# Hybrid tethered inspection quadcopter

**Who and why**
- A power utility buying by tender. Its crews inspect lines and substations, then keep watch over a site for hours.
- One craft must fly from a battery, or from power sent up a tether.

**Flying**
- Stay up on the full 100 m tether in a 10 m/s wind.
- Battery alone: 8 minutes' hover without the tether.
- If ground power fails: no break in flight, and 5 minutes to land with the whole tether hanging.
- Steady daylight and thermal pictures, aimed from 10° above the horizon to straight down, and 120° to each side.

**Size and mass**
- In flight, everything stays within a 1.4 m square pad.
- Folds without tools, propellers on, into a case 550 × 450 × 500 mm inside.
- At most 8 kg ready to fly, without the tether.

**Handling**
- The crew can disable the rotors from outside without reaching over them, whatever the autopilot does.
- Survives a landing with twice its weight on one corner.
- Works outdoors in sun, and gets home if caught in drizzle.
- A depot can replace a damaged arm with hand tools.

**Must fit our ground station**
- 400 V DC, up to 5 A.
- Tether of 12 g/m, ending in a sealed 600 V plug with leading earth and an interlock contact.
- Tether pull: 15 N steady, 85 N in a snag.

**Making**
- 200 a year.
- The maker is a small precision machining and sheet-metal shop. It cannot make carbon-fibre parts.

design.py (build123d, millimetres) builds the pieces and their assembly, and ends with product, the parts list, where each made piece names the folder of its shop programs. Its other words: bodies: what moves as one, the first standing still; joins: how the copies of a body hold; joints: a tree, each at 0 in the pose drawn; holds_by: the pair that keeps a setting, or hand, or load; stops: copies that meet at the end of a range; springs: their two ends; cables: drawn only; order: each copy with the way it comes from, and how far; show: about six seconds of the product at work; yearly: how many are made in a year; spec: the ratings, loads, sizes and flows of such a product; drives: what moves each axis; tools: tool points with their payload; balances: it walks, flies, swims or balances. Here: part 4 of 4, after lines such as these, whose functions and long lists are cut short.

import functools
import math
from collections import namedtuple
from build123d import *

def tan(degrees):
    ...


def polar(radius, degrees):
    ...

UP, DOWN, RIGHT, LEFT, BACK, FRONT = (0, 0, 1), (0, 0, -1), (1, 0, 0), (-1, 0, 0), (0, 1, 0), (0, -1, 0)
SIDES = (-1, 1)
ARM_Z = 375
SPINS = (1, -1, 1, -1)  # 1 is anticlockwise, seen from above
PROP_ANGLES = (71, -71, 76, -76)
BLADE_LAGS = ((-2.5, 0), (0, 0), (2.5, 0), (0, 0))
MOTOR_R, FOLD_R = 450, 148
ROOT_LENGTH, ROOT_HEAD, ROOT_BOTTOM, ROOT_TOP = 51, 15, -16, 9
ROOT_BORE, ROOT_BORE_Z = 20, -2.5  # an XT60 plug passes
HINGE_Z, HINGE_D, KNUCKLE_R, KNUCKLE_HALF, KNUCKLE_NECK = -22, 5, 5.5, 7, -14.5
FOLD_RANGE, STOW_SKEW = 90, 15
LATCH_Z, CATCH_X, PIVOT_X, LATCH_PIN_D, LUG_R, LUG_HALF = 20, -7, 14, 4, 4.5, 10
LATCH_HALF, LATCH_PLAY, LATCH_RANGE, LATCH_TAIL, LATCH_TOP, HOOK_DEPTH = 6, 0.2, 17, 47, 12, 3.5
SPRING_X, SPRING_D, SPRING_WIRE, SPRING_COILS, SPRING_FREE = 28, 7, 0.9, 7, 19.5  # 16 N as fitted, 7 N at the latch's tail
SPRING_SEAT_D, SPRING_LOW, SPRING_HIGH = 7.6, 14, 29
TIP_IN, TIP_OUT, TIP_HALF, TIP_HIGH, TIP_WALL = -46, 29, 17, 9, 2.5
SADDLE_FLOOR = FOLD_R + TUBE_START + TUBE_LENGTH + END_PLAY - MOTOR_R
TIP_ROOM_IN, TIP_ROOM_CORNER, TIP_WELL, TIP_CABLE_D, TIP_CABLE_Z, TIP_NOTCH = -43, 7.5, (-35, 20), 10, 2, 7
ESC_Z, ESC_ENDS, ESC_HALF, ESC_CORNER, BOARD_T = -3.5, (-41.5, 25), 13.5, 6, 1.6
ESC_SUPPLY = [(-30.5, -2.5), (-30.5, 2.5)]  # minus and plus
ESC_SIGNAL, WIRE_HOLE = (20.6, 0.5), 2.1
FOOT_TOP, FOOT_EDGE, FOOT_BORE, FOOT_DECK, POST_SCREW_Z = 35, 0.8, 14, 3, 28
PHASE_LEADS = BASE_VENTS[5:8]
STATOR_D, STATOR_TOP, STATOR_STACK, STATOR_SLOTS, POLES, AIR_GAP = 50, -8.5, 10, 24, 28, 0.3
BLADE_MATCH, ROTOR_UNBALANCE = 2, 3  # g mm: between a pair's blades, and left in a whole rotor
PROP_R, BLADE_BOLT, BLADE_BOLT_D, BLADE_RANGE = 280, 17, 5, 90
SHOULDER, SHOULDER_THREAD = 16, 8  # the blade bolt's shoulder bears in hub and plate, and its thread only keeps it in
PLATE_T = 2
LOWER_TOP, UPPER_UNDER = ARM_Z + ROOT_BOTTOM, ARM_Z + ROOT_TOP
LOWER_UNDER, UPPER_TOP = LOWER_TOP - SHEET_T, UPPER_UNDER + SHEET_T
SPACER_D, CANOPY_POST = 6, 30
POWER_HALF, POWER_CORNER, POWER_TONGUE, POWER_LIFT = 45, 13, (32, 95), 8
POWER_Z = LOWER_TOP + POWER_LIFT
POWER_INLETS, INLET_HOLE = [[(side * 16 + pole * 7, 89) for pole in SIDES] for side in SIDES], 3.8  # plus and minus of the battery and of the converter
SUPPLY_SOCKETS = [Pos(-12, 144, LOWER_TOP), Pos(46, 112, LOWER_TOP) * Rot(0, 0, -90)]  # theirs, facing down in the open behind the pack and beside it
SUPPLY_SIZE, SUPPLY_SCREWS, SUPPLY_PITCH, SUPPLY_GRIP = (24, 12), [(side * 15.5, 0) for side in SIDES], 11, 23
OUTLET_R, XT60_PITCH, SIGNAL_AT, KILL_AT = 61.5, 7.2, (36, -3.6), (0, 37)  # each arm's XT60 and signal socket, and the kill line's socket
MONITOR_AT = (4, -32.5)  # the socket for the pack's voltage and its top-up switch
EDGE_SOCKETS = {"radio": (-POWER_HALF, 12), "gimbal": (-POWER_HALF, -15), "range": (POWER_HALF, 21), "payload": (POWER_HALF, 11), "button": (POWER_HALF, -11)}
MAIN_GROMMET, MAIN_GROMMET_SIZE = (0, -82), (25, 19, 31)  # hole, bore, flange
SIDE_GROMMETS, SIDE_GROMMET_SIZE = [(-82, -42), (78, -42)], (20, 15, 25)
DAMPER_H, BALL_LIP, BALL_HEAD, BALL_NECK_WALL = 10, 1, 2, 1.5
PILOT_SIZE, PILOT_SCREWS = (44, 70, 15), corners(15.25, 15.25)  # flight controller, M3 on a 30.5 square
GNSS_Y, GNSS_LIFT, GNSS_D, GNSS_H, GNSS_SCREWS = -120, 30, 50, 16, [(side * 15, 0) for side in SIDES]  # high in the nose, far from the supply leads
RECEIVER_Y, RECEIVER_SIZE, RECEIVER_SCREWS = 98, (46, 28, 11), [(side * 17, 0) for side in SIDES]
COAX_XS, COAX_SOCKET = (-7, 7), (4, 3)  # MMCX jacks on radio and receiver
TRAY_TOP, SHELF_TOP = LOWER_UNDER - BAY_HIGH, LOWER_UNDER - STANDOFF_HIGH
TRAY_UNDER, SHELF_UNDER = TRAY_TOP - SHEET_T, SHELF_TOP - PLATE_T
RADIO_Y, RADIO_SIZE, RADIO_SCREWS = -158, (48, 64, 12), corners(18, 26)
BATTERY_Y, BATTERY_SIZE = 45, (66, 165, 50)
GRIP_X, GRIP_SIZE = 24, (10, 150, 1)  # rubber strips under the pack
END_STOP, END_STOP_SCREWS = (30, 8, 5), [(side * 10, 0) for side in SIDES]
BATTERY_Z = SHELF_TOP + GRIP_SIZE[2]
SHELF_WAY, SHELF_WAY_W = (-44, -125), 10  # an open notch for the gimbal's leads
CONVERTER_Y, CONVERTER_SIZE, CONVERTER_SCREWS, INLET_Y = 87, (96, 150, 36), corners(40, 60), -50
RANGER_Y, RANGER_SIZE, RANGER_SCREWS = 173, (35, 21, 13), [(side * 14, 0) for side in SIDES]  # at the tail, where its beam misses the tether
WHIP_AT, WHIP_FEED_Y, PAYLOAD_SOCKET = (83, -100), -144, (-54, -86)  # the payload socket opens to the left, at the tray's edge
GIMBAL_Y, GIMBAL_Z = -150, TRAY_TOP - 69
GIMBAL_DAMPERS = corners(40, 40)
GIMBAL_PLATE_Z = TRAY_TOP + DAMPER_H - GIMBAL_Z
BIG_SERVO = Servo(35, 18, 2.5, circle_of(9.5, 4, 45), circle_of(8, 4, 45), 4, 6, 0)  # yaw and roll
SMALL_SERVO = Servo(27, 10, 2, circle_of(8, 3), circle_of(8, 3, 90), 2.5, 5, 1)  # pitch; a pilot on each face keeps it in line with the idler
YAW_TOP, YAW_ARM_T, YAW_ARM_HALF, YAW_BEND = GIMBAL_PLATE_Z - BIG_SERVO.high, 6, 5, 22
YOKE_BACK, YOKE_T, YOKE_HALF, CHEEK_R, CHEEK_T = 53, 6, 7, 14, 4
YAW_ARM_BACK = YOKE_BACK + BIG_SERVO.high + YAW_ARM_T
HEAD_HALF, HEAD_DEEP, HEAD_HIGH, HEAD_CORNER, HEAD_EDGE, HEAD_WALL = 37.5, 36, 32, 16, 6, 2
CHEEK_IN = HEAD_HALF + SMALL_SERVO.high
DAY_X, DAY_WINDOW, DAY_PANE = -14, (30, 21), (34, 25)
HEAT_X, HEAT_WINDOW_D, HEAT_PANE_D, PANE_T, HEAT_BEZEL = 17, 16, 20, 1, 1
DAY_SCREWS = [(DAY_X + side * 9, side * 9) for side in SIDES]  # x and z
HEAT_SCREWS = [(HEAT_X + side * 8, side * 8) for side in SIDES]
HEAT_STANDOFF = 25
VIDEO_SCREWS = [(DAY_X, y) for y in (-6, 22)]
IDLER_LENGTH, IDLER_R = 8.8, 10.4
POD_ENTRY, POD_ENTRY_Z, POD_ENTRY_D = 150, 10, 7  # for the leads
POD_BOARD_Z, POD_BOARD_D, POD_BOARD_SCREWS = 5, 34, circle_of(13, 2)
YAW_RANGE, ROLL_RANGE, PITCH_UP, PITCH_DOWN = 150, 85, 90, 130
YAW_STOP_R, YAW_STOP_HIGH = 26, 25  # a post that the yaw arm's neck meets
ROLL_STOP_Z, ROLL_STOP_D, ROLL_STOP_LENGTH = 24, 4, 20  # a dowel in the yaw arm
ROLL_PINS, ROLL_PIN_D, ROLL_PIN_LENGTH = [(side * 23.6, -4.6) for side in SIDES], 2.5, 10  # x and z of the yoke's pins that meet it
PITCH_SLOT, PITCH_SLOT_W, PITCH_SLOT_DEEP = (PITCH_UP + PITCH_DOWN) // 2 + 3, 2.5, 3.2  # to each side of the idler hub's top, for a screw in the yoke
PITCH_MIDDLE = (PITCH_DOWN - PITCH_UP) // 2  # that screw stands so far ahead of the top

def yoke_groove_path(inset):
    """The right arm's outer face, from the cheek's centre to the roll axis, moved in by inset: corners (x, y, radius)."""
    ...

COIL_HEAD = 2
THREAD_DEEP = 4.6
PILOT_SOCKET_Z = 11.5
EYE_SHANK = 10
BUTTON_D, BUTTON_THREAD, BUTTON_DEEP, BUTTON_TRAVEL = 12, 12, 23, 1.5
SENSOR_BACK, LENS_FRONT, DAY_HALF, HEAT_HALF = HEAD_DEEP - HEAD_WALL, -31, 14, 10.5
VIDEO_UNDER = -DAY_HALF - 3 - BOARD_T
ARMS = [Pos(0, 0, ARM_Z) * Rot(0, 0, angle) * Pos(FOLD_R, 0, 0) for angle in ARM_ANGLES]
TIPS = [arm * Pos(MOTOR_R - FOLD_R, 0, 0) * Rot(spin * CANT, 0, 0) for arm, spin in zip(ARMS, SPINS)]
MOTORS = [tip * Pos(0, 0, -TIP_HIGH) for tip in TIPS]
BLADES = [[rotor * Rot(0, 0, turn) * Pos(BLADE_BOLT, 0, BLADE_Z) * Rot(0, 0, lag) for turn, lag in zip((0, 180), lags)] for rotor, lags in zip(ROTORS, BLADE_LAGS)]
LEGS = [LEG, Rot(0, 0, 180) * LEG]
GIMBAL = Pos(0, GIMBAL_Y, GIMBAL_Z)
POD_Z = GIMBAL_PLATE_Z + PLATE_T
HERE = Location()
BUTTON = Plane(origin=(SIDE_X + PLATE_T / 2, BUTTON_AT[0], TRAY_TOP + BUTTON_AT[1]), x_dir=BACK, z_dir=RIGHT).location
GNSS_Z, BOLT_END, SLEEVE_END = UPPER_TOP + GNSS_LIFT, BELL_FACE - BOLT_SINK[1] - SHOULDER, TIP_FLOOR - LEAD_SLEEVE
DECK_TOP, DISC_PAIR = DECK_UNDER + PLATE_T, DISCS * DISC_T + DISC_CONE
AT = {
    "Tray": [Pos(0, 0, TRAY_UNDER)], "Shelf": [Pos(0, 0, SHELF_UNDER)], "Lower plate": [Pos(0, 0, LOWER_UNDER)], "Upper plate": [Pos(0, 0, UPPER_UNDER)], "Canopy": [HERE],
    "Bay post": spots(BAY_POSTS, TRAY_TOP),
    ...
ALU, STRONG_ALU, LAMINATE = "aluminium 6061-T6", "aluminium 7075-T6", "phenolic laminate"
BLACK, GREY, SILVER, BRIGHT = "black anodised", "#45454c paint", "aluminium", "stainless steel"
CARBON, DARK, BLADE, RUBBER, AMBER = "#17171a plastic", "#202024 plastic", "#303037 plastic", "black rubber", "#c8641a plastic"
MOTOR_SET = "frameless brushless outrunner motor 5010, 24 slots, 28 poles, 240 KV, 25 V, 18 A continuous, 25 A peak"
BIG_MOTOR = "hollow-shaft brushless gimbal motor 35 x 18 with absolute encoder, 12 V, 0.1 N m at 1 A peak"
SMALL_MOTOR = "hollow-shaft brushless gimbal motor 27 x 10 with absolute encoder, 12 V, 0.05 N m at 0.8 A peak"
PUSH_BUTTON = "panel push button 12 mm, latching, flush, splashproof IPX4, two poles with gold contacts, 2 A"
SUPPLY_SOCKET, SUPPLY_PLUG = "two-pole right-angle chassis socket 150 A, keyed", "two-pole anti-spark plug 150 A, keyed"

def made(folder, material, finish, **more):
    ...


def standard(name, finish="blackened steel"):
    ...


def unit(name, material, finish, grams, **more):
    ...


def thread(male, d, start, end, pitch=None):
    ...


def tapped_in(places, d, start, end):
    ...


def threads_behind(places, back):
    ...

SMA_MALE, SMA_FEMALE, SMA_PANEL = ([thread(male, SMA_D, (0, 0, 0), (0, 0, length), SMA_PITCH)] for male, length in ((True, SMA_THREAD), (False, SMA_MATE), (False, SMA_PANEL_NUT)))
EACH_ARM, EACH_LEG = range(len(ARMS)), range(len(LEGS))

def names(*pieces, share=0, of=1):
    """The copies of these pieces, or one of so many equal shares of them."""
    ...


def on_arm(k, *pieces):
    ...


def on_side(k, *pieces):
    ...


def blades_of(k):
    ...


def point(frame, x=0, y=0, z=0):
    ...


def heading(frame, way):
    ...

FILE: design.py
def arm_bodies(k):
    return {
        f"arm {k + 1}": on_arm(k, "Arm socket", "Arm tube", "Latch pin", "Latch spring", "Hinge bush", "Throat bush", "Socket clamp screw", "Tube screw", "Tip block", "Tip dowel", "Tip bush", "Tip cap", "Tip cover", "Post", "Tip cap screw", "Cover screw",
                               "Post screw", "Antenna socket", "Antenna nut", "Post antenna", "Speed controller", "Heat pad", "Speed controller screw", "Motor screw", "Motor base", "Stator", "Motor bearing outer",
                               "Preload spring", "Lead sleeve", "Phase pin", "Phase socket"),
        f"latch {k + 1}": on_arm(k, "Latch"),
        f"rotor {k + 1}": on_arm(k, "Motor bearing inner", "Bearing spacer", "Motor bell", "Magnet ring", "Motor shaft", "Shaft washer", "Shaft screw", "Trim screw", "Prop hub", "Prop plate", "Prop screw", "Blade bolt",
                                 "Blade washer", "Blade nut", "Slip washer", "Wave washer"),
        **{f"blade {k + 1}{mark}": [blade] for mark, blade in zip("ab", blades_of(k))}}


def stowed(k):
    """Both blades back along the arm, skewed to pass the bay's corner."""
    side, (lag_a, lag_b) = math.copysign(1, PROP_ANGLES[k]), BLADE_LAGS[k]
    return {f"rotor {k + 1}": side * (90 + STOW_SKEW) - PROP_ANGLES[k], f"blade {k + 1}a": side * BLADE_RANGE - lag_a, f"blade {k + 1}b": -side * BLADE_RANGE - lag_b}


def hinge(name, on, moves, frame, at, axis, **more):
    return {"name": name, "type": "hinge", "on": on, "moves": moves, "at": point(frame, *at), "axis": heading(frame, axis), **more}


def arm_joints(k):
    n = k + 1
    return [
        hinge(f"fold {n}", "frame", f"arm {n}", ARMS[k], (0, 0, HINGE_Z), BACK, range=[0, FOLD_RANGE], after={f"latch {n}": LATCH_RANGE, **stowed(k)}, holds_by=on_arm(k, "Latch", "Catch pin")),
        hinge(f"latch {n}", f"arm {n}", f"latch {n}", ARMS[k], (PIVOT_X, 0, LATCH_Z), BACK, range=[0, LATCH_RANGE]),
        hinge(f"rotor {n}", f"arm {n}", f"rotor {n}", MOTORS[k], (0, 0, STATOR_TOP), UP),
        *[hinge(f"blade {n}{mark}", f"rotor {n}", f"blade {n}{mark}", place, (0, 0, 0), UP, range=[-BLADE_RANGE - lag, BLADE_RANGE - lag], holds_by=[washer, blade])
          for mark, place, lag, washer, blade in zip("ab", BLADES[k], BLADE_LAGS[k], on_arm(k, "Slip washer")[2:], blades_of(k))]]  # the wave washer presses it on


def arm_stops(k):
    n = k + 1
    return [
        {"joint": f"fold {n}", "at": 0, "between": on_arm(k, "Arm socket", "Stop screw")[:2]}, {"joint": f"fold {n}", "at": FOLD_RANGE, "between": on_arm(k, "Arm socket", "Arm root")},
        *[{"joint": f"latch {n}", "at": at, "between": on_arm(k, "Latch", "Arm socket")} for at in (0, LATCH_RANGE)],
        *[{"joint": f"blade {n}{mark}", "at": side * BLADE_RANGE - lag, "between": [blade, f"Prop hub-{n}"]} for mark, lag, blade in zip("ab", BLADE_LAGS[k], blades_of(k)) for side in SIDES]]


def arm_joins(k):
    pairs = [("Catch pin", "Arm root", "press"), ("Latch pin", "Arm socket", "press"), ("Hinge bush", "Arm socket", "press"), ("Arm tube", "Arm socket", "glue"), ("Tip cap", "Arm tube", "clamp"), ("Tip block", "Arm tube", "clamp"), ("Heat pad", "Tip block", "glue"),
             ("Root bush", "Arm root", "glue"), ("Throat bush", "Arm socket", "glue"), ("Tip bush", "Tip block", "glue"), ("Root dowel", "Arm root", "press"), ("Tip dowel", "Tip block", "press"),
             ("Lead sleeve", "Motor base", "glue"), ("Phase socket", "Speed controller", "solder"), ("Stator", "Motor base", "glue"), ("Magnet ring", "Motor bell", "glue"), ("Motor shaft", "Motor bell", "press")]
    locked = [("Shaft screw", "Motor shaft"), ("Prop screw", "Motor bell"), ("Trim screw", "Motor bell"), ("Motor screw", "Motor base"), ("Stop screw", "Arm root"), ("Hinge nut", "Hinge pin")]
    pairs += [(*pair, "glue") for pair in locked]  # threadlocker, which a key undoes; every other screw in metal has it too
    return [*[[copy, f"{other}-{k + 1}", how] for piece, other, how in pairs for copy in on_arm(k, piece)],
            *[[pin, sleeve, "glue"] for pin, sleeve in zip(on_arm(k, "Phase pin"), on_arm(k, "Lead sleeve"))], [on_arm(k, "Motor bearing outer")[1], f"Motor base-{k + 1}", "glue"]]


def gimbal_stops():
    """They stand a little beyond the ranges, and keep the loom from being wound up."""
    across = lambda gap, radius: math.degrees(math.asin(gap / radius))
    z, reach = ROLL_PINS[1][1], math.hypot(*ROLL_PINS[1])
    yaw = 180 - across(YAW_ARM_HALF + SPACER_D / 2, YAW_STOP_R)
    roll = 90 + across(-z, reach) - 2 * across((ROLL_STOP_D + ROLL_PIN_D) / 4, reach)
    pitch = PITCH_SLOT + across(PITCH_SLOT_W / 2 - 1, IDLER_R)
    return [stop for side, pin in zip(SIDES, names("Roll pin")[::-1]) for stop in (
        {"joint": "yaw", "at": round(side * yaw, 1), "between": names("Yaw arm", "Yaw stop")},
        {"joint": "roll", "at": round(side * roll, 1), "between": [pin, "Roll stop-1"]},
        {"joint": "pitch", "at": round(PITCH_MIDDLE + side * pitch, 1), "between": names("Idler hub", "Pitch stop screw")})]


def put(copies_put, way=None, travel=0, frame=HERE, **more):
    return {"put": copies_put, **({"from": heading(frame, way), "travel": travel} if way else {}), **more}


def driven_in(screws, travel):
    """A step for each direction in which these screws are driven."""
    ways = {}
    for screw in screws:
        piece, _, number = screw.rpartition("-")
        ways.setdefault(tuple(heading(AT[piece][int(number) - 1], UP)), []).append(screw)
    return [put(some, way, travel) for way, some in ways.items()]


def group(name, steps, way, travel, frame=HERE):
    return [{"group": name, "steps": steps}, put([f"@{name}"], way, travel, frame)]


def tip_steps(k):
    tip, of, n = TIPS[k], functools.partial(on_arm, k), k + 1
    bearings = list(zip(of("Motor bearing outer"), of("Motor bearing inner")))
    rotor = [put(of("Motor bell")), put(of("Motor shaft"), DOWN, 30, tip), put(of("Magnet ring"), UP, 30, tip)]
    motor = [put(of("Motor base")), put(list(bearings[1]), DOWN, 10, tip), put(of("Stator"), DOWN, 15, tip), *group(f"bell {n}", rotor, DOWN, 25, tip),
             put(of("Bearing spacer", "Preload spring"), UP, 20, tip), put(list(bearings[0]), UP, 15, tip), put(of("Shaft washer"), UP, 10, tip), *driven_in(of("Shaft screw"), 15),
             put(of("Lead sleeve"), UP, 20, tip), put(of("Phase pin"), UP, 20, tip)]
    controller = [put(of("Speed controller")), put(of("Phase socket"), UP, 10, tip)]
    post = [put(of("Tip cover")), put(of("Antenna socket"), DOWN, 35, tip), put(of("Antenna nut"), UP, 15, tip), put(of("Post antenna"), UP, 15, tip), put(of("Post"), UP, 60, tip), *driven_in(of("Post screw"), 15)]
    return [put(of("Tip block")), put(of("Tip bush"), LEFT, 40, tip), put(of("Tip dowel"), DOWN, 10, tip), *group(f"motor {n}", motor, DOWN, 15, tip), *driven_in(of("Motor screw"), 30),
            put(of("Heat pad"), UP, 25, tip), *group(f"controller {n}", controller, UP, 20, tip), *driven_in(of("Speed controller screw"), 20), *group(f"post {n}", post, UP, 10, tip), *driven_in(of("Cover screw"), 80)]


def arm_steps(k):
    arm, tip, of, n = ARMS[k], TIPS[k], functools.partial(on_arm, k), k + 1
    boom = [put(of("Arm socket")), *driven_in(of("Hinge bush"), 20), put(of("Throat bush"), LEFT, 15, arm), put(of("Arm tube"), RIGHT, 45, arm), *driven_in(of("Tube screw", "Socket clamp screw"), 25),
            *group(f"tip {n}", tip_steps(k), DOWN, 35, tip), put(of("Tip cap"), UP, 90, tip), *driven_in(of("Tip cap screw"), 90)]
    return [*group(f"boom {n}", boom, RIGHT, 40, arm), put(of("Hinge pin"), FRONT, 40, arm), *[put([disc], BACK, 12, arm) for disc in of("Hinge spring")], put(of("Hinge nut"), BACK, 12, arm),
            put(of("Latch spring"), UP, 30, arm), put(of("Latch"), UP, 30, arm), put(of("Latch pin"), FRONT, 30, arm)]


def propeller_steps(k):
    tip, of = TIPS[k], functools.partial(on_arm, k)
    propeller = [put(of("Prop hub")), put(of("Blade bolt"), UP, 35, tip), put(of("Slip washer")[:2], DOWN, 15, tip), put(blades_of(k), DOWN, 20, tip, note=f"a marked pair, matched to {BLADE_MATCH} g mm"),
                 put(of("Slip washer")[2:], DOWN, 15, tip), put(of("Wave washer"), DOWN, 15, tip), put(of("Prop plate"), DOWN, 15, tip), put(of("Blade washer"), DOWN, 15, tip), put(of("Blade nut"), DOWN, 15, tip)]
    return [*group(f"propeller {k + 1}", propeller, DOWN, 20, tip), *driven_in(of("Prop screw"), 35),
            put(of("Trim screw"), DOWN, 25, tip, note=f"run the rotor with a vibration pick-up on its tip block, and move or add screws until {ROTOR_UNBALANCE} g mm at most are left")]


def leg_steps(k):
    leg, of = LEGS[k], functools.partial(on_side, k)
    steps = [put(of("Tee")), put(of("Skid"), BACK, 220), *driven_in(of("Skid cap"), 20), put(of("Strut"), UP, 35, leg), *driven_in(of("Tee screw", "Tee nut"), 30)]
    return [*group(f"leg {k + 1}", steps, DOWN, 45, leg), *driven_in(of("Strut screw", "Strut nut"), 30), *driven_in(of("Strut clamp screw"), 20)]


def servo(name, k=0):
    return [f"{name} motor {part}-{k + 1}" for part in ("case", "windings", "bell")]


BAY_STEPS = [
    put(names("Tray")), put(names("Converter"), UP, 20), *driven_in(names("Converter screw"), 25), put(names("Tether eye"), DOWN, 20), put(names("Eye washer"), UP, 45), put(names("Eye nut"), UP, 45),
    put(names("Rangefinder", "Payload socket", "Whip socket"), DOWN, 25), *driven_in(names("Tray screw"), 45), put(names("Whip nut"), UP, 20), put(names("Whip antenna"), UP, 40),
    put(names("Gimbal damper"), UP, 20), put(names("Bay post"), UP, 60), *driven_in(names("Post foot screw"), 30),
    *group("shelf", [put(names("Shelf")), put(names("Shelf clamp", "Front standoff", "Radio", "Battery stop", "Grip strip"), UP, 15),
                     *driven_in(names("Shelf screw", "Radio screw", "Battery stop screw") + names("Standoff screw")[:2], 35)], UP, 70),
    *driven_in(names("Shelf clamp screw"), 20), put(names("Bay side"), UP, 110), put(names("Arming button body", "Arming button"), RIGHT, 30), put(names("Arming button nut"), LEFT, 30)]
HUB_STEPS = [
    put(names("Lower plate")), put(names("Main grommet", "Side grommet"), UP, 10),
    *[step for k in EACH_ARM for step in group(f"root {k + 1}", [put(on_arm(k, "Arm root")), put(on_arm(k, "Root bush", "Stop screw"), RIGHT, 30, ARMS[k]), put(on_arm(k, "Catch pin"), FRONT, 30, ARMS[k]),
                                                                   put(on_arm(k, "Root dowel"), DOWN, 15)], UP, 60)],
    put(names("Hub spacer", "Canopy post", "Power board spacer", "Battery socket", "Converter socket"), UP, 45),
    *driven_in(names("Lower plate screw", "Battery socket screw", "Converter socket screw") + names("Power board screw")[:4], 25),
    put(names("Power board"), UP, 40), *driven_in(names("Power board screw")[4:], 40), put(names("Leg bracket"), DOWN, 20), put(names("Leg rib"), UP, 45), *driven_in(names("Bracket screw"), 50)]
UPPER_STEPS = [
    put(names("Upper plate")), *group("compass", [put(names("Satellite receiver")), put(names("Receiver post"), DOWN, 10)], UP, 20),
    put(names("Control receiver", "Deck damper"), UP, 20), *driven_in(names("Receiver screw"), 15)]
DECK_STEPS = [  # after the arms, whose leads are plugged in through the hatch
    *group("deck", [put(names("Avionics deck")), put(names("Flight controller"), UP, 10), *driven_in(names("Flight controller screw"), 15)], UP, 20)]
CAMERA_STEPS = [
    put(names("Camera back")), put(servo("Pitch"), RIGHT, 15), *driven_in(names("Pitch motor screw"), 85),
    *group("idler", [put(names("Idler hub")), put(names("Idler bearing outer", "Idler bearing inner"), LEFT, 10)], LEFT, 10), *driven_in(names("Idler screw"), 20),
    *group("day camera", [put(names("Day camera")), put(names("Video board"), DOWN, 10), *driven_in(names("Video board screw"), 15)], FRONT, 65),
    *group("thermal camera", [put(names("Thermal camera")), *driven_in(names("Core standoff"), 10)], FRONT, 70), *driven_in(names("Sensor screw"), 15),
    *group("face", [put(names("Camera front")), put(names("Day window", "Thermal window"), BACK, 25)], FRONT, 25), *driven_in(names("Shell screw"), 25)]
POD_STEPS = [put(names("Gimbal pod")), put(names("Gimbal controller"), DOWN, 15), *driven_in(names("Pod screw")[:2], 20), put(names("Light pipe"), FRONT, 10)]
MOUNT_STEPS = [
    put(names("Gimbal plate")), put(servo("Gimbal") + names("Yaw stop"), DOWN, 25), *driven_in(names("Yaw motor screw", "Yaw stop screw"), 15),
    *group("pod", POD_STEPS, UP, 10), *driven_in(names("Pod screw")[2:], 30), put(names("Yaw arm"), DOWN, 10), put(names("Loom bush", "Roll stop"), BACK, 25), *driven_in(names("Yaw arm screw")[:4], 90)]
GIMBAL_STEPS = [
    {"group": "gimbal mount", "steps": MOUNT_STEPS}, put(["@gimbal mount"], path=[[0, 0, PLATE_T + BALL_HEAD + 0.5], [0, -130, 0]]),
    *group("yoke", [put(names("Roll yoke")), put(names("Roll pin"), BACK, 15), put(servo("Gimbal", 1), BACK, 10), *driven_in(names("Yoke screw"), 70)], FRONT, 130), *driven_in(names("Yaw arm screw")[4:], 20),
    {"group": "camera", "steps": CAMERA_STEPS}, put(["@camera"], path=[[-SMALL_SERVO.pilot - 0.1, 0, 0], [0, -90, 0]]),
    *driven_in(names("Cheek screw"), 15), put(names("Idler pin"), LEFT, 15), *driven_in(names("Idler pin screw", "Pitch stop screw"), 15)]
PLUG_PATH = [[0, 0, -15], [0, 80, 0]]
ORDER = [
    *BAY_STEPS, *group("hub", HUB_STEPS, UP, 110), *driven_in(names("Post head screw") + names("Standoff screw")[2:], 50), *GIMBAL_STEPS,
    *[step for k in EACH_LEG for step in leg_steps(k)], *group("avionics", UPPER_STEPS, UP, 30), *driven_in(names("Upper plate screw"), 55),
    *[step for k in EACH_ARM for step in arm_steps(k)], *DECK_STEPS, put(names("Converter plug"), path=PLUG_PATH), put(names("Canopy"), UP, 110), *driven_in(names("Canopy screw"), 70),
    put(names("Battery"), path=[[0, 0, END_STOP[2] - GRIP_SIZE[2] + 0.3], [0, 220, 0]]), put(names("Battery strap"), in_place="tied"),
    put(names("Battery plug"), path=PLUG_PATH), *[step for k in EACH_ARM for step in propeller_steps(k)]]


# ---- Wiring
# Supply leads are soldered to the boards that they feed, on the bench, and all else is plugged (XT60, JST GH, Micro-Fit, MMCX); small plugs aren't drawn
RED, BLACK_WIRE, GREY_WIRE = "red rubber", "black rubber", "grey rubber"
BEND = 3.7  # a lead's bend radius, in diameters
MAIN_D, ARM_D, PHASE_D, SIGNAL_D, COAX_D, LOOM_D = 5.3, 3.2, 2, 1.5, 1.4, 1.5
BOARD_TOP = POWER_Z + BOARD_T
XT60_Z, EDGE_Z, UPRIGHT_Z = BOARD_TOP + 4.2, BOARD_TOP + 2.1, BOARD_TOP + 4.2  # where the leads leave the sockets
WAVE, WAVE_RISE, WAVES = 28, 10.5, 7  # the leads snake in the tube, as slack for the fold


def run(body, frame, *points):
    return [(body, (frame * Pos(*place)).position) for place in points]


def lead(d, finish, route):
    """A cable through the corners of a route, with each corner rounded."""
    legs = [b - a for (_, a), (_, b) in zip(route, route[1:])]
    halves = [0, *[a.get_angle(b) / 2 for a, b in zip(legs, legs[1:])], 0]
    wanted = [BEND * d * tan(half) for half in halves]
    room = [1, *[leg.length / max(a + b, leg.length) for leg, a, b in zip(legs, wanted, wanted[1:])], 1]
    through = [(*route[0], legs[0].normalized())]
    for k in range(1, len(legs)):
        (body, corner), a, b, cut = route[k], legs[k - 1].normalized(), legs[k].normalized(), wanted[k] * min(room[k], room[k + 1])
        middle = [(body, corner + (b - a).normalized() * cut * tan(halves[k] / 2), (a + b).normalized())] if halves[k] > 20 else []
        through += [(body, corner - a * cut, a), *middle, (body, corner + b * cut, b)]
    through.append((*route[-1], legs[-1].normalized()))
    kept = [here for here, after in zip(through, through[1:]) if (after[1] - here[1]).length > 0.2] + through[-1:]
    return {"d": d, "finish": finish, "through": [[body, [round(v, 2) for v in at], [round(v, 4) for v in way]] for body, at, way in kept]}


def fixed(*points):
    return run("frame", HERE, *points)


def along_arm(k, y, z):
    """From the root's fork, over the hinge and down the tube."""
    waves = [(24 + n * WAVE, y, WAVE_RISE * (-1) ** n * (0 < n <= WAVES) + ROOT_BORE_Z * (n == 0)) for n in range(WAVES + 1)]
    return run("frame", ARMS[k], (-ROOT_LENGTH, y, ROOT_BORE_Z)) + run(f"arm {k + 1}", ARMS[k], *waves, (24 + (WAVES + 1) * WAVE - 9, y, z))


def arm_cables(k):
    arm, tip, body, pads = ARMS[k], TIPS[k], f"arm {k + 1}", ESC_Z + BOARD_T
    side = math.copysign(1, arm.position.X)
    x = COAX_XS[side > 0]
    if arm.position.Y < 0:  # from the radio, up through the main grommet
        y, z = RADIO_Y + RADIO_SIZE[1] / 2 + COAX_SOCKET[1], SHELF_TOP + RADIO_SIZE[2] / 2
        feed = fixed((x, y, z), (x, MAIN_GROMMET[1], z), (x, MAIN_GROMMET[1], 381), (side * 30, -62, 381))
    else:  # from the control receiver, down through the hatch
        y, z = RECEIVER_Y - RECEIVER_SIZE[1] / 2 - COAX_SOCKET[1], UPPER_TOP + RECEIVER_SIZE[2] / 2
        feed = fixed((x, y, z), (x, 46, z), (side * 16, 38, 381), (side * 40, 46, 380))
    outer = 4.6 * side * math.copysign(1, arm.position.Y)  # the coax's side of the arm
    return [
        *[lead(ARM_D, finish, run("frame", arm, *[(OUTLET_R - FOLD_R + out, pole * XT60_PITCH / 2, XT60_Z - ARM_Z) for out in (0, 14)]) + along_arm(k, 0.7 * y, 1)
               + run(body, tip, (TIP_ROOM_IN + 1, 0.7 * y, 1), (x - 4, y, pads + ARM_D / 2), (x, y, pads + ARM_D / 2))) for (x, y), pole, finish in zip(ESC_SUPPLY, SIDES, (BLACK_WIRE, RED))],
        lead(SIGNAL_D, GREY_WIRE, run("frame", arm, *[(SIGNAL_AT[0] - FOLD_R, SIGNAL_AT[1], z) for z in (UPRIGHT_Z - ARM_Z, 5)], (-72, -outer, 4)) + along_arm(k, -outer, 4)
             + run(body, tip, (SADDLE_FLOOR - 2, -outer / 4, 4.8), (TIP_ROOM_IN + 4, -outer / 4, 4.8), (-15, -outer, 7.4), (-4, -outer, 7.4), (4, 0, 7.4), (*ESC_SIGNAL, 7.4), (*ESC_SIGNAL, pads + 4.2))),
        lead(COAX_D, BLACK_WIRE, feed + run("frame", arm, (-66, outer, 2)) + along_arm(k, outer, 4)
             + run(body, tip, (SADDLE_FLOOR - 2, outer / 4, 4.8), (TIP_ROOM_IN + 4, outer / 4, 4.8), (0, 0, 4.8), (0, 0, FOOT_TOP - FOOT_DECK - 5))),
        *[lead(PHASE_D, RED, run(body, tip, (x, y, STATOR_TOP + COIL_HEAD - TIP_HIGH), (x, y, SLEEVE_END))) for x, y in PHASE_LEADS]]


def supply_cables():
    """Each source's pair to its plug, and its socket's pair on to the power board."""
    pack_back, converter_top, z, cables = BATTERY_Y + BATTERY_SIZE[1] / 2, TRAY_TOP + CONVERTER_SIZE[2], BOARD_TOP + MAIN_D / 2, []
    for n, (pole, finish) in enumerate(zip(SIDES, (RED, BLACK_WIRE))):
        pack, converter = (point(socket, pole * SUPPLY_PITCH / 2, 0, -SUPPLY_GRIP) for socket in SUPPLY_SOCKETS)
        pack_out, converter_out = (point(socket, pole * SUPPLY_PITCH / 2, -SUPPLY_SIZE[1] / 2, z - LOWER_TOP) for socket in SUPPLY_SOCKETS)
        pack_pad, converter_pad = (pads[n] for pads in POWER_INLETS)
        low, high, back = BATTERY_Z + 7 + 6 * n, 321 - 7 * n, converter[1] + 35
        cables += [
            lead(MAIN_D, finish, fixed((27, pack_back, low), (27, pack[1], low), (*pack[:2], low), pack)),
            lead(MAIN_D, finish, fixed(pack_out, (pack_out[0], 128, z), (pack_pad[0], 104, z), (*pack_pad, z))),
            lead(MAIN_D, finish, fixed((44.5, back, converter_top), (44.5, back, high - 12), (*converter[:2], high), converter)),
            lead(MAIN_D, finish, fixed(converter_out, (converter_pad[0], converter_out[1], z), (*converter_pad, z)))]
    return cables


def from_board(name, grommet, dx, dy):
    """From a socket at the power board's edge, down through a side grommet."""
    (x, y), (u, v) = EDGE_SOCKETS[name], SIDE_GROMMETS[grommet]
    return [(x, y, EDGE_Z), (1.22 * x, y, EDGE_Z), (u + dx, v + dy, EDGE_Z + 3), (u + dx, v + dy, 338)]


def bay_cables():
    (way_x, way_y), radio_back, radio_z, low = SHELF_WAY, RADIO_Y + RADIO_SIZE[1] / 2, SHELF_TOP + RADIO_SIZE[2] / 2, TRAY_UNDER - 3
    entry_z, (across_x, across_y) = GIMBAL_Z + POD_Z + POD_ENTRY_Z, polar(1, POD_ENTRY - 90)
    entry_x, entry_y = polar(POD_BOARD_D / 2 - 4, POD_ENTRY)
    into_pod = lambda s, top: [(way_x + s * across_x, way_y + s * across_y, top), (way_x + s * across_x, way_y + s * across_y, entry_z), (entry_x + s * across_x, GIMBAL_Y + entry_y + s * across_y, entry_z - 1.5)]
    (button_x, button_y, button_z), socket_back = point(BUTTON, -2.75, 0, 2 - BUTTON_DEEP), PAYLOAD_SOCKET[0] + 4
    return [
        lead(3, BLACK_WIRE, fixed(*from_board("gimbal", 0, -2, -0.5), (-85, -48, 300), (-64, -64, 306), (-46, -78, 310), *into_pod(1.3, 310))),
        lead(2.5, BLACK_WIRE, fixed(*from_board("radio", 0, 2, 1), (-74, -42, 322), (-74, -42, 304), (-46, -48, 304), (-38, -100, radio_z), (-20, -114, radio_z), (-20, radio_back, radio_z))),
        lead(2, BLACK_WIRE, fixed((-RADIO_SIZE[0] / 2, -133, radio_z + 2), (-32, -133, radio_z + 2), *into_pod(-1.7, radio_z + 2))),
        lead(3, BLACK_WIRE, fixed(*from_board("payload", 1, 0, -2.2), (72, -52, 296), (77, -58, 272), (77, -60, low), (-10, -62, low), (-38, PAYLOAD_SOCKET[1], low), (socket_back, PAYLOAD_SOCKET[1], low))),
        lead(2.5, BLACK_WIRE, fixed(*from_board("range", 1, 1, 2), (72, -39, 296), (72, -40, 268), (52.5, -40, 268), (52.5, -22, 256), (52.5, RANGER_Y, 256), (34, RANGER_Y, low - 3),
                                    (RANGER_SIZE[0] / 2, RANGER_Y, low - 3))),
        lead(2, BLACK_WIRE, fixed(*from_board("button", 1, -2.3, 1), (68, -44, 304), (68, -45, button_z), (button_x, -45, button_z), (button_x, button_y, button_z))),
        lead(COAX_D, BLACK_WIRE, fixed((WHIP_AT[0] - 1.7, WHIP_AT[1], low - 0.6), (70, WHIP_AT[1] - 6, low - 0.6), (57, -134, low - 0.6), (56, WHIP_FEED_Y, radio_z), (RADIO_SIZE[0] / 2 + COAX_SOCKET[1], WHIP_FEED_Y, radio_z)))]


def avionics_cables():
    top, socket_z, receiver = DECK_TOP + PILOT_SIZE[2], DECK_TOP + PILOT_SOCKET_Z, RECEIVER_Y - RECEIVER_SIZE[1] / 2
    into_top = lambda way, x=0: [(x, way * 28, top + 12), (x, way * 28, top - 3)]
    return [
        lead(4, GREY_WIRE, fixed((0, 0, UPRIGHT_Z), (0, 0, 385), (42, 0, 385), (42, 0, socket_z), (PILOT_SIZE[0] / 2 - 6, 0, socket_z))),  # a loop: the deck floats, and lifts off with it plugged in
        lead(SIGNAL_D, GREY_WIRE, fixed((*MONITOR_AT, UPRIGHT_Z), (*MONITOR_AT, 388), (36, MONITOR_AT[1], 388), (36, -28, top + 12), *into_top(-1, 13))),
        lead(2.5, BLACK_WIRE, fixed((0, GNSS_Y + GNSS_D / 2, GNSS_Z + 5), (0, -70, GNSS_Z + 5), *into_top(-1))),
        lead(2, BLACK_WIRE, fixed((0, receiver, UPPER_TOP + 8), (0, 72, UPPER_TOP + 8), (0, 62, top + 12), *into_top(1))),
        lead(SIGNAL_D, RED, fixed((0, receiver, UPPER_TOP + 3), (*KILL_AT, UPPER_TOP + 3), (*KILL_AT, UPRIGHT_Z)))]


def gimbal_cables():
    """The loom's three strands lie side by side: motor phases; supply and encoders; video and inertial sensor."""
    on = lambda body, *points: run(body, GIMBAL, *points)
    sunk_in, beside, board, roll_back = 1.4, 2.2, VIDEO_UNDER + BOARD_T / 2, YAW_ARM_BACK - YAW_ARM_T
    top, back, bend = YAW_TOP - sunk_in, YAW_ARM_BACK - sunk_in, (YAW_BEND - sunk_in) * (1 - tan(22.5))
    groove, strands = [(x, y) for x, y, _ in yoke_groove_path(1)], [n * (LOOM_D + 0.1) for n in (-1, 0, 1)]
    return [
        lead(LOOM_D, BLACK_WIRE, on("frame", (0, 2.8, POD_Z + POD_BOARD_Z), (0, 2.8, GIMBAL_PLATE_Z))),
        *[lead(LOOM_D, BLACK_WIRE, on("frame", (x, -1.2, POD_Z + POD_BOARD_Z))
               + on("yaw arm", (x, -1.2, top), (x, back - bend - 1, top), (x, back, top - bend - 1), (x, back, -beside), (x, roll_back, -beside))) for x in strands],
        *[lead(LOOM_D, BLACK_WIRE, on("yaw arm", (-1.2, roll_back, z))
               + on("yoke", *[(x, y, z) for x, y in ((-1.2, groove[-1][1]), *groove[-2:0:-1], (groove[0][0], -beside), (CHEEK_IN - 1.5, -beside))])) for z in strands],
        *[lead(LOOM_D, BLACK_WIRE, on("yoke", (CHEEK_IN, y, 0)) + on("camera", (31, y, 0), (31, y, board), (DAY_X + 13, y, board))) for y in (strands[0] / 2, strands[2] / 2)],
        lead(0.5, AMBER, on("camera", (HEAT_X, -6, -HEAT_HALF), (HEAT_X, -6, board), (DAY_X + 13, -6, board))),
        lead(0.5, AMBER, on("camera", (DAY_X + 8, 8, -DAY_HALF), (DAY_X + 8, 8, VIDEO_UNDER + BOARD_T)))]


def safety_ties():
    """A slack loop of steel cord through each front damper, round gimbal plate and tray."""
    low, high, middle = TRAY_UNDER - BALL_HEAD - 1.6, TRAY_TOP + DAMPER_H + PLATE_T + BALL_HEAD + 3, TRAY_TOP + DAMPER_H / 2
    return [lead(0.8, "bright steel", fixed((x, y, middle), (x, y, high), (x, y - 12, high), (x, y - 12, low), (x, y, low), (x, y, middle - 1))) for x, front in GIMBAL_DAMPERS[:2] for y in [GIMBAL_Y + front]]


CABLES = [*supply_cables(), *[cable for k in EACH_ARM for cable in arm_cables(k)], *bay_cables(), *avionics_cables(), *gimbal_cables(), *safety_ties()]


def spun(turns):
    return {f"rotor {k + 1}": SPINS[k] * 360 * turns for k in EACH_ARM}


product = {
    "name": "Hybrid tethered inspection quadcopter",
    "yearly": 200,
    "pieces": {
        "Tray": made("tray", ALU, BLACK),
        "Shelf": made("shelf", LAMINATE, CARBON),
        "Bay side": made("bay_side", LAMINATE, CARBON),
        "Bay post": made("bay_post", ALU, BLACK),

        "Shelf clamp": made("shelf_clamp", ALU, BLACK),
        "Front standoff": made("front_standoff", ALU, BLACK),
        "Post foot screw": standard("ISO7380 M4x10"),
        "Post head screw": standard("ISO7380 M4x10"),
        "Shelf screw": standard("ISO7380 M3x8"),
        "Shelf clamp screw": standard("ISO4762 M3x14", BRIGHT),
        "Standoff screw": standard("ISO7380 M3x8", BRIGHT),
        "Converter": unit("tether air module, isolated converter 400 V to 25 V 1.8 kW, splashproof IPX4, with fans and a sealed IP67 600 V inlet with leading earth and interlock", "aluminium", BLACK, 750, threads=tapped_in(CONVERTER_SCREWS, 3, 0, THREAD_DEEP + 2)),
        "Converter screw": standard("ISO7380 M3x8"),
        "Tether eye": unit("eye bolt M4, stainless A2", "stainless steel 304", BRIGHT, 7, threads=[thread(True, 4, (0, 0, 0), (0, 0, -EYE_SHANK))]),
        "Eye washer": unit("large washer ISO7093 M4, 12 x 1, stainless", "stainless steel 304", BRIGHT, 0.8),
        "Eye nut": standard("ISO10511 M4", BRIGHT),
        "Rangefinder": unit("lidar rangefinder module 5 V 0.5 W, 12 m, splashproof IPX4", "ABS", DARK, 10, threads=tapped_in(RANGER_SCREWS, 3, 0, THREAD_DEEP + 2)),
        "Payload socket": unit("XT30 chassis socket 15 A", "PA6", AMBER, 3, threads=tapped_in([(0, 0)], 3, 0, -6)),
        "Tray screw": standard("ISO7380 M3x6"),
        "Whip socket": unit("SMA bulkhead jack, 50 ohm", "brass", "nickel", 2, threads=SMA_MALE),
        "Whip nut": unit("SMA panel nut 1/4-36, 8 across flats", "brass", "nickel", 0.35, threads=SMA_PANEL),
        "Whip antenna": unit("whip antenna 920 MHz, SMA plug", "brass", DARK, 7, threads=SMA_FEMALE),
        "Radio": unit("video and data radio 2.4 GHz and 920 MHz, three antennas, 12 V 6 W, splashproof IPX4", "aluminium", "#2a2a2e paint", 60, threads=tapped_in(RADIO_SCREWS, 3, 0, THREAD_DEEP + 2)),
        "Radio screw": standard("ISO7380 M3x6"),
        "Arming button body": unit(PUSH_BUTTON, "stainless steel 304", BRIGHT, 5, threads=[thread(True, BUTTON_D, (0, 0, 0), (0, 0, -BUTTON_THREAD), 0.75)]),
        "Arming button": unit(PUSH_BUTTON, "stainless steel 304", BLACK, 0.8),
        "Arming button nut": unit(PUSH_BUTTON, "brass", "nickel", 1.1, threads=[thread(False, BUTTON_D, (0, 0, -PLATE_T), (0, 0, -PLATE_T - 3), 0.75)]),
        "Battery": unit("lithium polymer battery pack 6S 22.2 V 8 Ah 25C, splashproof IPX4, with 100 A fuse, protection board and thermistor", "lithium polymer", DARK, 1100),
        "Battery strap": unit("hook-and-loop battery strap 20 x 300", "fabric", "black fabric", 5, flexible=True),
        "Grip strip": unit("self-adhesive rubber strip 10 x 1, 150 long", "rubber", RUBBER, 1.8),
        "Battery stop": made("battery_stop", "PA12", DARK),
        "Battery stop screw": standard("TAPPING 2.2x6.5"),
        "Battery socket": unit(SUPPLY_SOCKET, "PA6", DARK, 14, threads=tapped_in(SUPPLY_SCREWS, 3, 0, 5)),
        "Battery plug": unit(SUPPLY_PLUG, "PA6", DARK, 11),
        "Battery socket screw": standard("ISO7380 M3x6"),
        "Converter socket": unit(SUPPLY_SOCKET, "PA6", DARK, 14, threads=tapped_in(SUPPLY_SCREWS, 3, 0, 5)),
        "Converter plug": unit(SUPPLY_PLUG, "PA6", DARK, 11),
        "Converter socket screw": standard("ISO7380 M3x6"),
        "Lower plate": made("lower_plate", ALU, BLACK),
        "Upper plate": made("upper_plate", ALU, BLACK),
        "Canopy": made("canopy", "ASA", "#e4e3ee plastic"),
        "Hub spacer": unit("aluminium round spacer M3 x 25, threaded, outside 6", "aluminium", BLACK, 1.5, threads=tapped_in([(0, 0)], 3, 0, UPPER_UNDER - LOWER_TOP)),
        "Canopy post": unit("aluminium round spacer M3 x 30, threaded, outside 6", "aluminium", BLACK, 1.8, threads=tapped_in([(0, 0)], 3, 0, CANOPY_POST)),
        "Lower plate screw": standard("ISO7380 M3x8"),
        "Upper plate screw": standard("ISO7380 M3x8"),
        "Canopy screw": standard("ISO7380 M3x8", BRIGHT),
        "Power board": made("power_board", "FR4", "green plastic"),  # coated, with its sockets masked
        "Power board spacer": unit("aluminium round spacer M3 x 8, threaded, outside 6", "aluminium", BLACK, 0.5, threads=tapped_in([(0, 0)], 3, 0, POWER_LIFT)),
        "Power board screw": standard("ISO7380 M3x5"),
        "Main grommet": unit("rubber grommet for a 25 mm hole, 25 x 19, 2 mm panel", "rubber", RUBBER, 2.7, flexible=True),
        "Side grommet": unit("rubber grommet for a 20 mm hole, 20 x 15, 2 mm panel", "rubber", RUBBER, 1.8, flexible=True),
        "Deck damper": unit("hollow silicone damper ball 14 x 10 for 6 mm holes, 35 Shore A, 0.6 N/mm, for 25 g", "silicone", RUBBER, 0.7, flexible=True),
        "Avionics deck": made("avionics_deck", LAMINATE, CARBON),
        "Flight controller": unit("flight controller 5 V 2.5 W, with three inertial sensors and two barometers", "aluminium", "#d9641e paint", 73, threads=tapped_in(PILOT_SCREWS, 3, 0, THREAD_DEEP + 2)),
        "Flight controller screw": standard("ISO7380 M3x6"),
        "Satellite receiver": unit("GNSS receiver with compass, 5 V 1 W", "ABS", DARK, 35, threads=tapped_in(GNSS_SCREWS, 3, 0, THREAD_DEEP + 2)),
        "Receiver post": unit("male-female hexagon standoff M3 x 30 + 6, 5.5 across flats, aluminium", "aluminium", BLACK, 2.1, threads=[thread(True, 3, (0, 0, 0), (0, 0, -6)), *tapped_in([(0, 0)], 3, GNSS_LIFT, GNSS_LIFT - THREAD_DEEP)]),
        "Control receiver": unit("remote control receiver 2.4 GHz, two antennas, with a switched output, 5 V 0.6 W", "ABS", DARK, 15, threads=tapped_in(RECEIVER_SCREWS, 3, 0, THREAD_DEEP + 2)),
        "Receiver screw": standard("ISO7380 M3x6"),
        "Leg bracket": made("leg_bracket", ALU, BLACK),
        "Leg rib": made("leg_rib", ALU, BLACK),
        "Strut": made("strut", STRONG_ALU, BLACK),
        "Tee": made("tee", "PA12", DARK),
        "Skid": made("skid", STRONG_ALU, BLACK),
        "Skid cap": made("skid_cap", "rubber EPDM", RUBBER),
        "Bracket screw": standard("ISO7380 M3x10"),
        "Strut clamp screw": standard("ISO4762 M3x12"),
        "Strut screw": standard("ISO7380 M3x25"),
        "Strut nut": standard("ISO10511 M3"),
        "Tee screw": standard("ISO7380 M3x25", BRIGHT),
        "Tee nut": standard("ISO10511 M3", BRIGHT),
        "Arm root": made("arm_root", ALU, BLACK),
        "Arm socket": made("arm_socket", ALU, BLACK),
        "Arm tube": made("arm_tube", ALU, BLACK),
        "Latch": made("latch", ALU, BLACK),
        "Latch spring": made("latch_spring", "stainless steel 304", "blackened steel"),
        "Hinge pin": made("hinge_pin", "stainless steel 303", BRIGHT),
        "Catch pin": standard("ISO2338 4x20", BRIGHT),
        "Latch pin": standard("ISO2338 4x20", BRIGHT),
        "Root dowel": standard("ISO2338 3x6", BRIGHT),
        "Tip dowel": standard("ISO2338 3x6", BRIGHT),
        "Hinge spring": unit("disc spring DIN 2093 A, 10 x 5.2 x 0.5, 325 N", "spring steel", "blackened steel", 0.22, flexible=True),
        "Hinge nut": standard("ISO7040 M5"),
        "Hinge bush": unit("flanged wrapped bronze bush 5 x 7 x 5, flange 11, CuSn8, greased", "phosphor bronze", "bronze", 1.3),
        "Root bush": unit("EPDM cable bush 20 x 18, 18 long", "rubber EPDM", RUBBER, 1.2),
        "Throat bush": unit("EPDM cable bush 20 x 18, 4 long", "rubber EPDM", RUBBER, 0.27),
        "Tip bush": unit("slit EPDM cable bush 10 x 8.5, 4.5 long", "rubber EPDM", RUBBER, 0.12),
        "Lead sleeve": unit("nylon spacer 4.5 x 2, 7 long", "PA6", DARK, 0.1),
        "Phase pin": unit("gold-plated bullet connector pin 2 x 15, 25 A", "brass", "brass", 0.4),
        "Phase socket": unit("gold-plated bullet connector socket 2 mm, 3 x 5, 25 A", "brass", "brass", 0.18),
        "Stop screw": standard("ISO4026 M4x8", BRIGHT),
        "Socket clamp screw": standard("ISO4762 M3x12"),
        "Tube screw": standard("ISO4762 M2x3", BRIGHT),
        "Tip block": made("tip_block", ALU, BLACK),
        "Tip cap": made("tip_cap", ALU, BLACK),
        "Tip cover": made("tip_cover", ALU, BLACK),
        "Post": made("post", "acetal (POM)", DARK),
        "Tip cap screw": standard("ISO4762 M3x10", BRIGHT),
        "Cover screw": standard("ISO7380 M2.5x6"),
        "Post screw": standard("ISO4762 M3x6"),
        "Antenna socket": unit("SMA bulkhead jack, 50 ohm", "brass", "nickel", 2, threads=SMA_MALE),
        "Antenna nut": unit("SMA panel nut 1/4-36, 8 across flats", "brass", "nickel", 0.35, threads=SMA_PANEL),
        "Post antenna": unit("stub antenna 2.4 GHz, SMA plug", "brass", DARK, 6, threads=SMA_FEMALE),
        "Speed controller": made("speed_controller", "FR4", "green plastic"),  # coated, with its sockets masked
        "Heat pad": unit("self-adhesive thermal gap pad 4 mm, 6 x 22, 3 W/mK, 30 Shore 00", "silicone", "grey rubber", 1.4),
        "Speed controller screw": standard("ISO4762 M2x6"),
        "Motor screw": standard("ISO7380 M3x6"),
        "Motor base": made("motor_base", ALU, SILVER),
        "Motor bell": made("motor_bell", ALU, SILVER),
        "Motor shaft": made("motor_shaft", "stainless steel 420", BRIGHT),
        "Bearing spacer": made("bearing_spacer", ALU, SILVER),
        "Preload spring": unit("wave spring washer for bearing 624, 12.6 x 10 x 0.2, 15 N", "spring steel", "bright steel", 0.07, flexible=True),
        "Stator": unit(MOTOR_SET, "copper on silicon steel", "copper", 90),
        "Magnet ring": unit(MOTOR_SET, "steel and NdFeB", "#141416 paint", 44),
        "Motor bearing outer": standard("BEARING 686", BRIGHT),
        "Motor bearing inner": standard("BEARING 686", BRIGHT),
        "Shaft washer": standard("ISO7089 M3", BRIGHT),
        "Shaft screw": standard("ISO7380 M3x6"),
        "Trim screw": standard("ISO4026 M3x3", BRIGHT),
        "Prop hub": made("prop_hub", ALU, BLACK),
        "Prop plate": made("prop_plate", ALU, BLACK),
        "Blade CCW": made("blade_ccw", "PBT-GF30", BLADE),
        "Blade CW": made("blade_cw", "PBT-GF30", BLADE),
        "Prop screw": standard("ISO7380 M3x30"),
        "Blade bolt": unit("low-head shoulder screw 5 x 16, M4 x 8, 12.9", "alloy steel 12.9", "blackened steel", 4.2, threads=[thread(True, 4, (0, 0, 0), (0, 0, -SHOULDER_THREAD))]),
        "Blade washer": standard("ISO7089 M4"),
        "Blade nut": standard("ISO10511 M4"),
        "Slip washer": standard("NYLON M5", DARK),
        "Wave washer": unit("light wave spring washer 5.3 x 11 x 0.12, three waves, 1 high, 20 N at 0.7", "stainless spring steel 301", "bright steel", 0.07, flexible=True),
        "Gimbal damper": unit("hollow silicone damper ball 16 x 10 for 7 mm holes, 35 Shore A, 1.8 N/mm, for 150 g", "silicone", "grey rubber", 1.3, flexible=True),
        "Gimbal plate": made("gimbal_plate", LAMINATE, CARBON),
        "Gimbal pod": made("gimbal_pod", "PA12", DARK),
        "Light pipe": unit("press-in light pipe 3 x 4, red", "PC", "#a01818 plastic", 0.05),
        "Gimbal controller": unit("three-axis gimbal controller board 12 V, 1.5 A an axis, coated", "FR4", "green plastic", 6),
        "Pod screw": standard("TAPPING 2.2x6.5"),
        "Gimbal motor case": unit(BIG_MOTOR, "aluminium", GREY, 20, threads=tapped_in(BIG_SERVO.case_screws, BIG_SERVO.screw, 0, BIG_SERVO.thread)),
        "Gimbal motor windings": unit(BIG_MOTOR, "copper on silicon steel", "copper", 25),
        "Gimbal motor bell": unit(BIG_MOTOR, "aluminium and steel", GREY, 24, threads=tapped_in(BIG_SERVO.bell_screws, BIG_SERVO.screw, BIG_SERVO.high, BIG_SERVO.high - BIG_SERVO.thread)),
        "Pitch motor case": unit(SMALL_MOTOR, "aluminium", GREY, 7, threads=tapped_in(SMALL_SERVO.case_screws, SMALL_SERVO.screw, 0, SMALL_SERVO.thread)),
        "Pitch motor windings": unit(SMALL_MOTOR, "copper on silicon steel", "copper", 8),
        "Pitch motor bell": unit(SMALL_MOTOR, "aluminium and steel", GREY, 9, threads=tapped_in(SMALL_SERVO.bell_screws, SMALL_SERVO.screw, SMALL_SERVO.high, SMALL_SERVO.high - SMALL_SERVO.thread)),
        "Yaw motor screw": standard("ISO7380 M2.5x6"),
        "Yaw arm": made("yaw_arm", ALU, BLACK),
        "Yaw arm screw": standard("ISO7380 M2.5x8"),
        "Roll yoke": made("roll_yoke", ALU, GREY),
        "Yoke screw": standard("ISO7380 M2.5x8"),
        "Cheek screw": standard("ISO4762 M2x4"),
        "Idler hub": made("idler_hub", ALU, GREY),
        "Idler pin": made("idler_pin", "stainless steel 303", BRIGHT),
        "Idler pin screw": standard("ISO4762 M2x4"),
        "Loom bush": unit("EPDM cable bush 8 x 7, 2 long", "rubber EPDM", RUBBER, 0.03),
        "Yaw stop": unit("aluminium round spacer M3 x 25, threaded, outside 6", "aluminium", BLACK, 1.5, threads=tapped_in([(0, 0)], 3, 0, YAW_STOP_HIGH)),
        "Yaw stop screw": standard("ISO7380 M3x8"),
        "Roll stop": standard("ISO2338 4x20", BRIGHT),
        "Roll pin": standard("ISO2338 2.5x10", BRIGHT),
        "Pitch stop screw": standard("ISO4026 M2x8"),
        "Idler screw": standard("ISO4762 M2x5"),
        "Idler bearing outer": standard("BEARING 686", BRIGHT),
        "Idler bearing inner": standard("BEARING 686", BRIGHT),
        "Camera back": made("camera_back", ALU, GREY),
        "Camera front": made("camera_front", ALU, GREY),
        "Pitch motor screw": standard("ISO4762 M2x4"),
        "Shell screw": standard("ISO4762 M2x5"),
        "Sensor screw": standard("ISO4762 M2x6"),
        "Day camera": unit("zoom camera module 4K, 5 V 2.5 W", "aluminium and glass", DARK, 75, threads=[*threads_behind(DAY_SCREWS, SENSOR_BACK), *tapped_in(VIDEO_SCREWS, 2, -DAY_HALF, THREAD_DEEP - DAY_HALF)]),
        "Thermal camera": unit("thermal camera core 640 x 512 with lens, 5 V 1 W", "aluminium and germanium", DARK, 25, threads=threads_behind(HEAT_SCREWS, SENSOR_BACK - HEAT_STANDOFF)),
        "Core standoff": unit("male-female hexagon standoff M2 x 25 + 3, 4 across flats, brass", "brass", "brass", 2.8, threads=[thread(True, 2, (0, 0, 0), (0, 0, -3)), *tapped_in([(0, 0)], 2, HEAT_STANDOFF, HEAT_STANDOFF - THREAD_DEEP)]),
        "Video board": unit("video encoder board with inertial sensor, 12 V 2 W, coated", "FR4", "green plastic", 8),
        "Video board screw": standard("ISO4762 M2x8"),
        "Day window": unit("optical glass window 34 x 25 x 1", "glass", "#101014 plastic", 2),
        "Thermal window": unit("germanium window 20 x 1", "germanium", "#4a1512 paint", 1.7),
    },
    "bodies": {
        "frame": names("Lower plate"),
        **{name: members for k in EACH_ARM for name, members in arm_bodies(k).items()},
        "yaw arm": ["Gimbal motor bell-1", *servo("Gimbal", 1)[:2], *names("Yaw arm", "Yaw arm screw", "Loom bush", "Roll stop")],
        "yoke": ["Gimbal motor bell-2", *servo("Pitch")[:2], *names("Roll yoke", "Roll pin", "Pitch stop screw", "Yoke screw", "Cheek screw", "Idler pin", "Idler pin screw", "Idler bearing inner")],
        "camera": names("Camera back", "Camera front", "Pitch motor bell", "Pitch motor screw", "Idler hub", "Idler screw", "Idler bearing outer", "Day camera", "Thermal camera", "Core standoff", "Video board",
                        "Video board screw", "Sensor screw", "Shell screw", "Day window", "Thermal window"),
        "button": names("Arming button")},
    "joins": [
        *[join for k in EACH_ARM for join in arm_joins(k)],
        *[[copy, f"{other}-{k + 1}", how] for k in EACH_LEG for piece, other, how in (("Strut", "Leg bracket", "clamp"), ("Skid", "Tee", "glue"), ("Skid cap", "Skid", "press")) for copy in on_side(k, piece)],
        *[[clamp, post, "clamp"] for clamp, post in zip(names("Shelf clamp"), names("Bay post"))],
        *[[strap, "Battery-1", "tie"] for strap in names("Battery strap")],  # closed by hook and loop
        *[[f"{source} plug-1", f"{source} socket-1", "press"] for source in ("Battery", "Converter")],  # held by their sprung contacts and pulled by hand
        *[[strip, "Shelf-1", "glue"] for strip in names("Grip strip")],
        *[[side, "Tray-1", "glue"] for side in names("Bay side")],  # edge and tabs are bedded in polyurethane, so that the button's panel can't rattle
        ["Loom bush-1", "Yaw arm-1", "glue"], ["Roll stop-1", "Yaw arm-1", "press"], *[[pin, "Roll yoke-1", "press"] for pin in names("Roll pin")],
        ["Pitch stop screw-1", "Roll yoke-1", "glue"],  # threadlocker holds it flush with the cheek
        ["Idler bearing outer-1", "Idler hub-1", "press"], ["Light pipe-1", "Gimbal pod-1", "press"],
        ["Day window-1", "Camera front-1", "glue"], ["Thermal window-1", "Camera front-1", "glue"]],
    "joints": [
        *[joint for k in EACH_ARM for joint in arm_joints(k)],
        hinge("yaw", "frame", "yaw arm", GIMBAL, (0, 0, YAW_TOP + BIG_SERVO.high / 2), UP, range=[-YAW_RANGE, YAW_RANGE]),
        hinge("roll", "yaw arm", "yoke", GIMBAL, (0, YOKE_BACK + BIG_SERVO.high / 2, 0), BACK, range=[-ROLL_RANGE, ROLL_RANGE]),
        hinge("pitch", "yoke", "camera", GIMBAL, (0, 0, 0), RIGHT, range=[-PITCH_UP, PITCH_DOWN]),
        # the button's own spring and its push-push latch, which keeps the drives cut, aren't drawn
        {"name": "arming", "type": "slide", "on": "frame", "moves": "button", "at": point(BUTTON), "axis": LEFT, "range": [0, BUTTON_TRAVEL], "holds_by": names("Arming button", "Arming button body")}],
    "stops": [*[stop for k in EACH_ARM for stop in arm_stops(k)], *gimbal_stops()],
    "springs": [{"copy": f"Latch spring-{k + 1}", "from": [f"arm {k + 1}", point(ARMS[k], SPRING_X, 0, SPRING_LOW)], "to": [f"latch {k + 1}", point(ARMS[k], SPRING_X, 0, SPRING_HIGH)]} for k in EACH_ARM],
    "drives": [
        *[{"joint": f"rotor {k + 1}", "by": on_arm(k, "Stator", "Magnet ring"), "rated": 0.71, "peak": 0.95, "speed": 26400} for k in EACH_ARM],  # hover takes 0.48, 0.56 with the whole tether, and 0.63 with winch and wind too
        {"joint": "yaw", "by": servo("Gimbal")[::2], "rated": 0.06, "peak": 0.1, "speed": 200},
        {"joint": "roll", "by": servo("Gimbal", 1)[::2], "rated": 0.06, "peak": 0.1, "speed": 100},
        {"joint": "pitch", "by": servo("Pitch")[::2], "rated": 0.03, "peak": 0.05, "speed": 100}],
    "tools": [{"on": "Camera front-1", "at": point(GIMBAL, 0, -HEAD_DEEP), "payload_kg": 0}, {"on": "Tether eye-1", "at": [0, 0, TRAY_UNDER - 17], "payload_kg": 1.2}],  # 100 m of tether
    "balances": True,
    # Rails
    #   25 V bus, 33 A in hover, 42 A with the whole tether, 104 A for seconds: the converter (1.8 kW, limited to 72 A) and the pack (22.2 V, behind its own 100 A fuse), each by two
    #     10 AWG leads, a 150 A plug, a shunt and an ideal diode of its own; each arm leaves by a 30 A fuse and an XT60
    #   braking: from 26.3 V down to 25.8 a comparator joins the bus to the pack through 0.07 ohms, so that 20 A of braking lift it to 27.3 V at most, under the suppressors' 28.9;
    #     each speed controller reads the bus too, and lets its rotor coast from 27.5 V
    #   top-up: the converter floats the pack through 5 ohms, with 1 A at most; the flight controller pauses that once a second and reads the pack's own voltage,
    #     which is 0 if it is unplugged or its fuse has blown; it takes off only with 24 V, and lands if the reserve is lost; a used pack is charged on the ground
    #   run line, 25 V, 1 mA, from the bus through the button's two contacts side by side and the kill transistor, fused for each arm: an enable only; each speed controller
    #     runs from the bus, rides through breaks of 0.2 s, and after about 0.4 s switches its gate drivers' supply off, whatever its processor does
    #   400 V, 5 A, from the ground: it stays inside the converter; in its inlet the interlock pole, which shuts the ground supply off, breaks first and the earth last
    #   12 V, 5 A, from the power board's first step-down converter: gimbal and cameras 3.3 A peak, by a 4 A fuse and a Micro-Fit plug (5 A)
    #   12 V, 3 A, from its second: radio 0.5 A and payload socket, each fused at 0.75 A
    #   5 V, 3 A, from its third: flight controller 0.5 A, satellite receiver 0.2 A, control receiver 0.1 A, rangefinder 0.1 A fused at 0.2 A
    # Motors, sensors and button
    #   each rotor motor, sensed by back EMF: the speed controller in its tip block, by three plugged pins; a shunt holds it to 25 A, and a thermistor derates it;
    #     two 14 AWG leads and a three-wire lead for run line and throttle reach that through the arm
    #   yaw and roll motors, 1 A peak, pitch motor, 0.8 A, and their encoders: the gimbal controller, by a loom that runs from motor to motor through the hollow shafts and on to the video board,
    #     in two strands of six 32 AWG wires (phases; supply and encoder bus) and one of twelve micro-coax
    #   day and thermal cameras: the video board, by a flat lead each; the video goes up the loom and by the Ethernet lead to the radio
    #   pack voltage and top-up switch: the flight controller, by a three-wire lead from the power board
    #   rangefinder: the flight controller, by its lead to the power board and the 15-way loom
    #   arming button, and the control receiver's kill lead: either opens the run line, whatever the flight controller does; the button makes the craft safe on the ground,
    #     and rotors are started and stopped from the transmitter
    #   satellite and control receivers: the flight controller, by a lead each; antennas: front posts and whip to the radio, rear posts to the control receiver, by coax
    #   the converter's two fans: its own supply; there are no brakes
    "cables": CABLES,
    "order": ORDER,
    "show": [
        {"move": {**spun(2), "pitch": 45, "yaw": -80}, "seconds": 1.5},
        {"move": {**spun(7), "pitch": 110, "yaw": 80, "roll": 20}, "seconds": 2, "steady": True},
        {"move": {**spun(11), "pitch": -15, "yaw": 30, "roll": -20}, "seconds": 1.5, "steady": True},
        {"move": {**spun(12), "pitch": 0, "yaw": 0, "roll": 0}, "seconds": 1}],
    "spec": {
        "grams": 6000, "volts": 25, "watts": 820,
        "loads": [{"on": "Prop hub-1", "newtons": 36, "way": UP}, {"on": "Tether eye-1", "newtons": 85, "way": DOWN}, {"joint": "fold 1", "newton_metres": 25}]}}
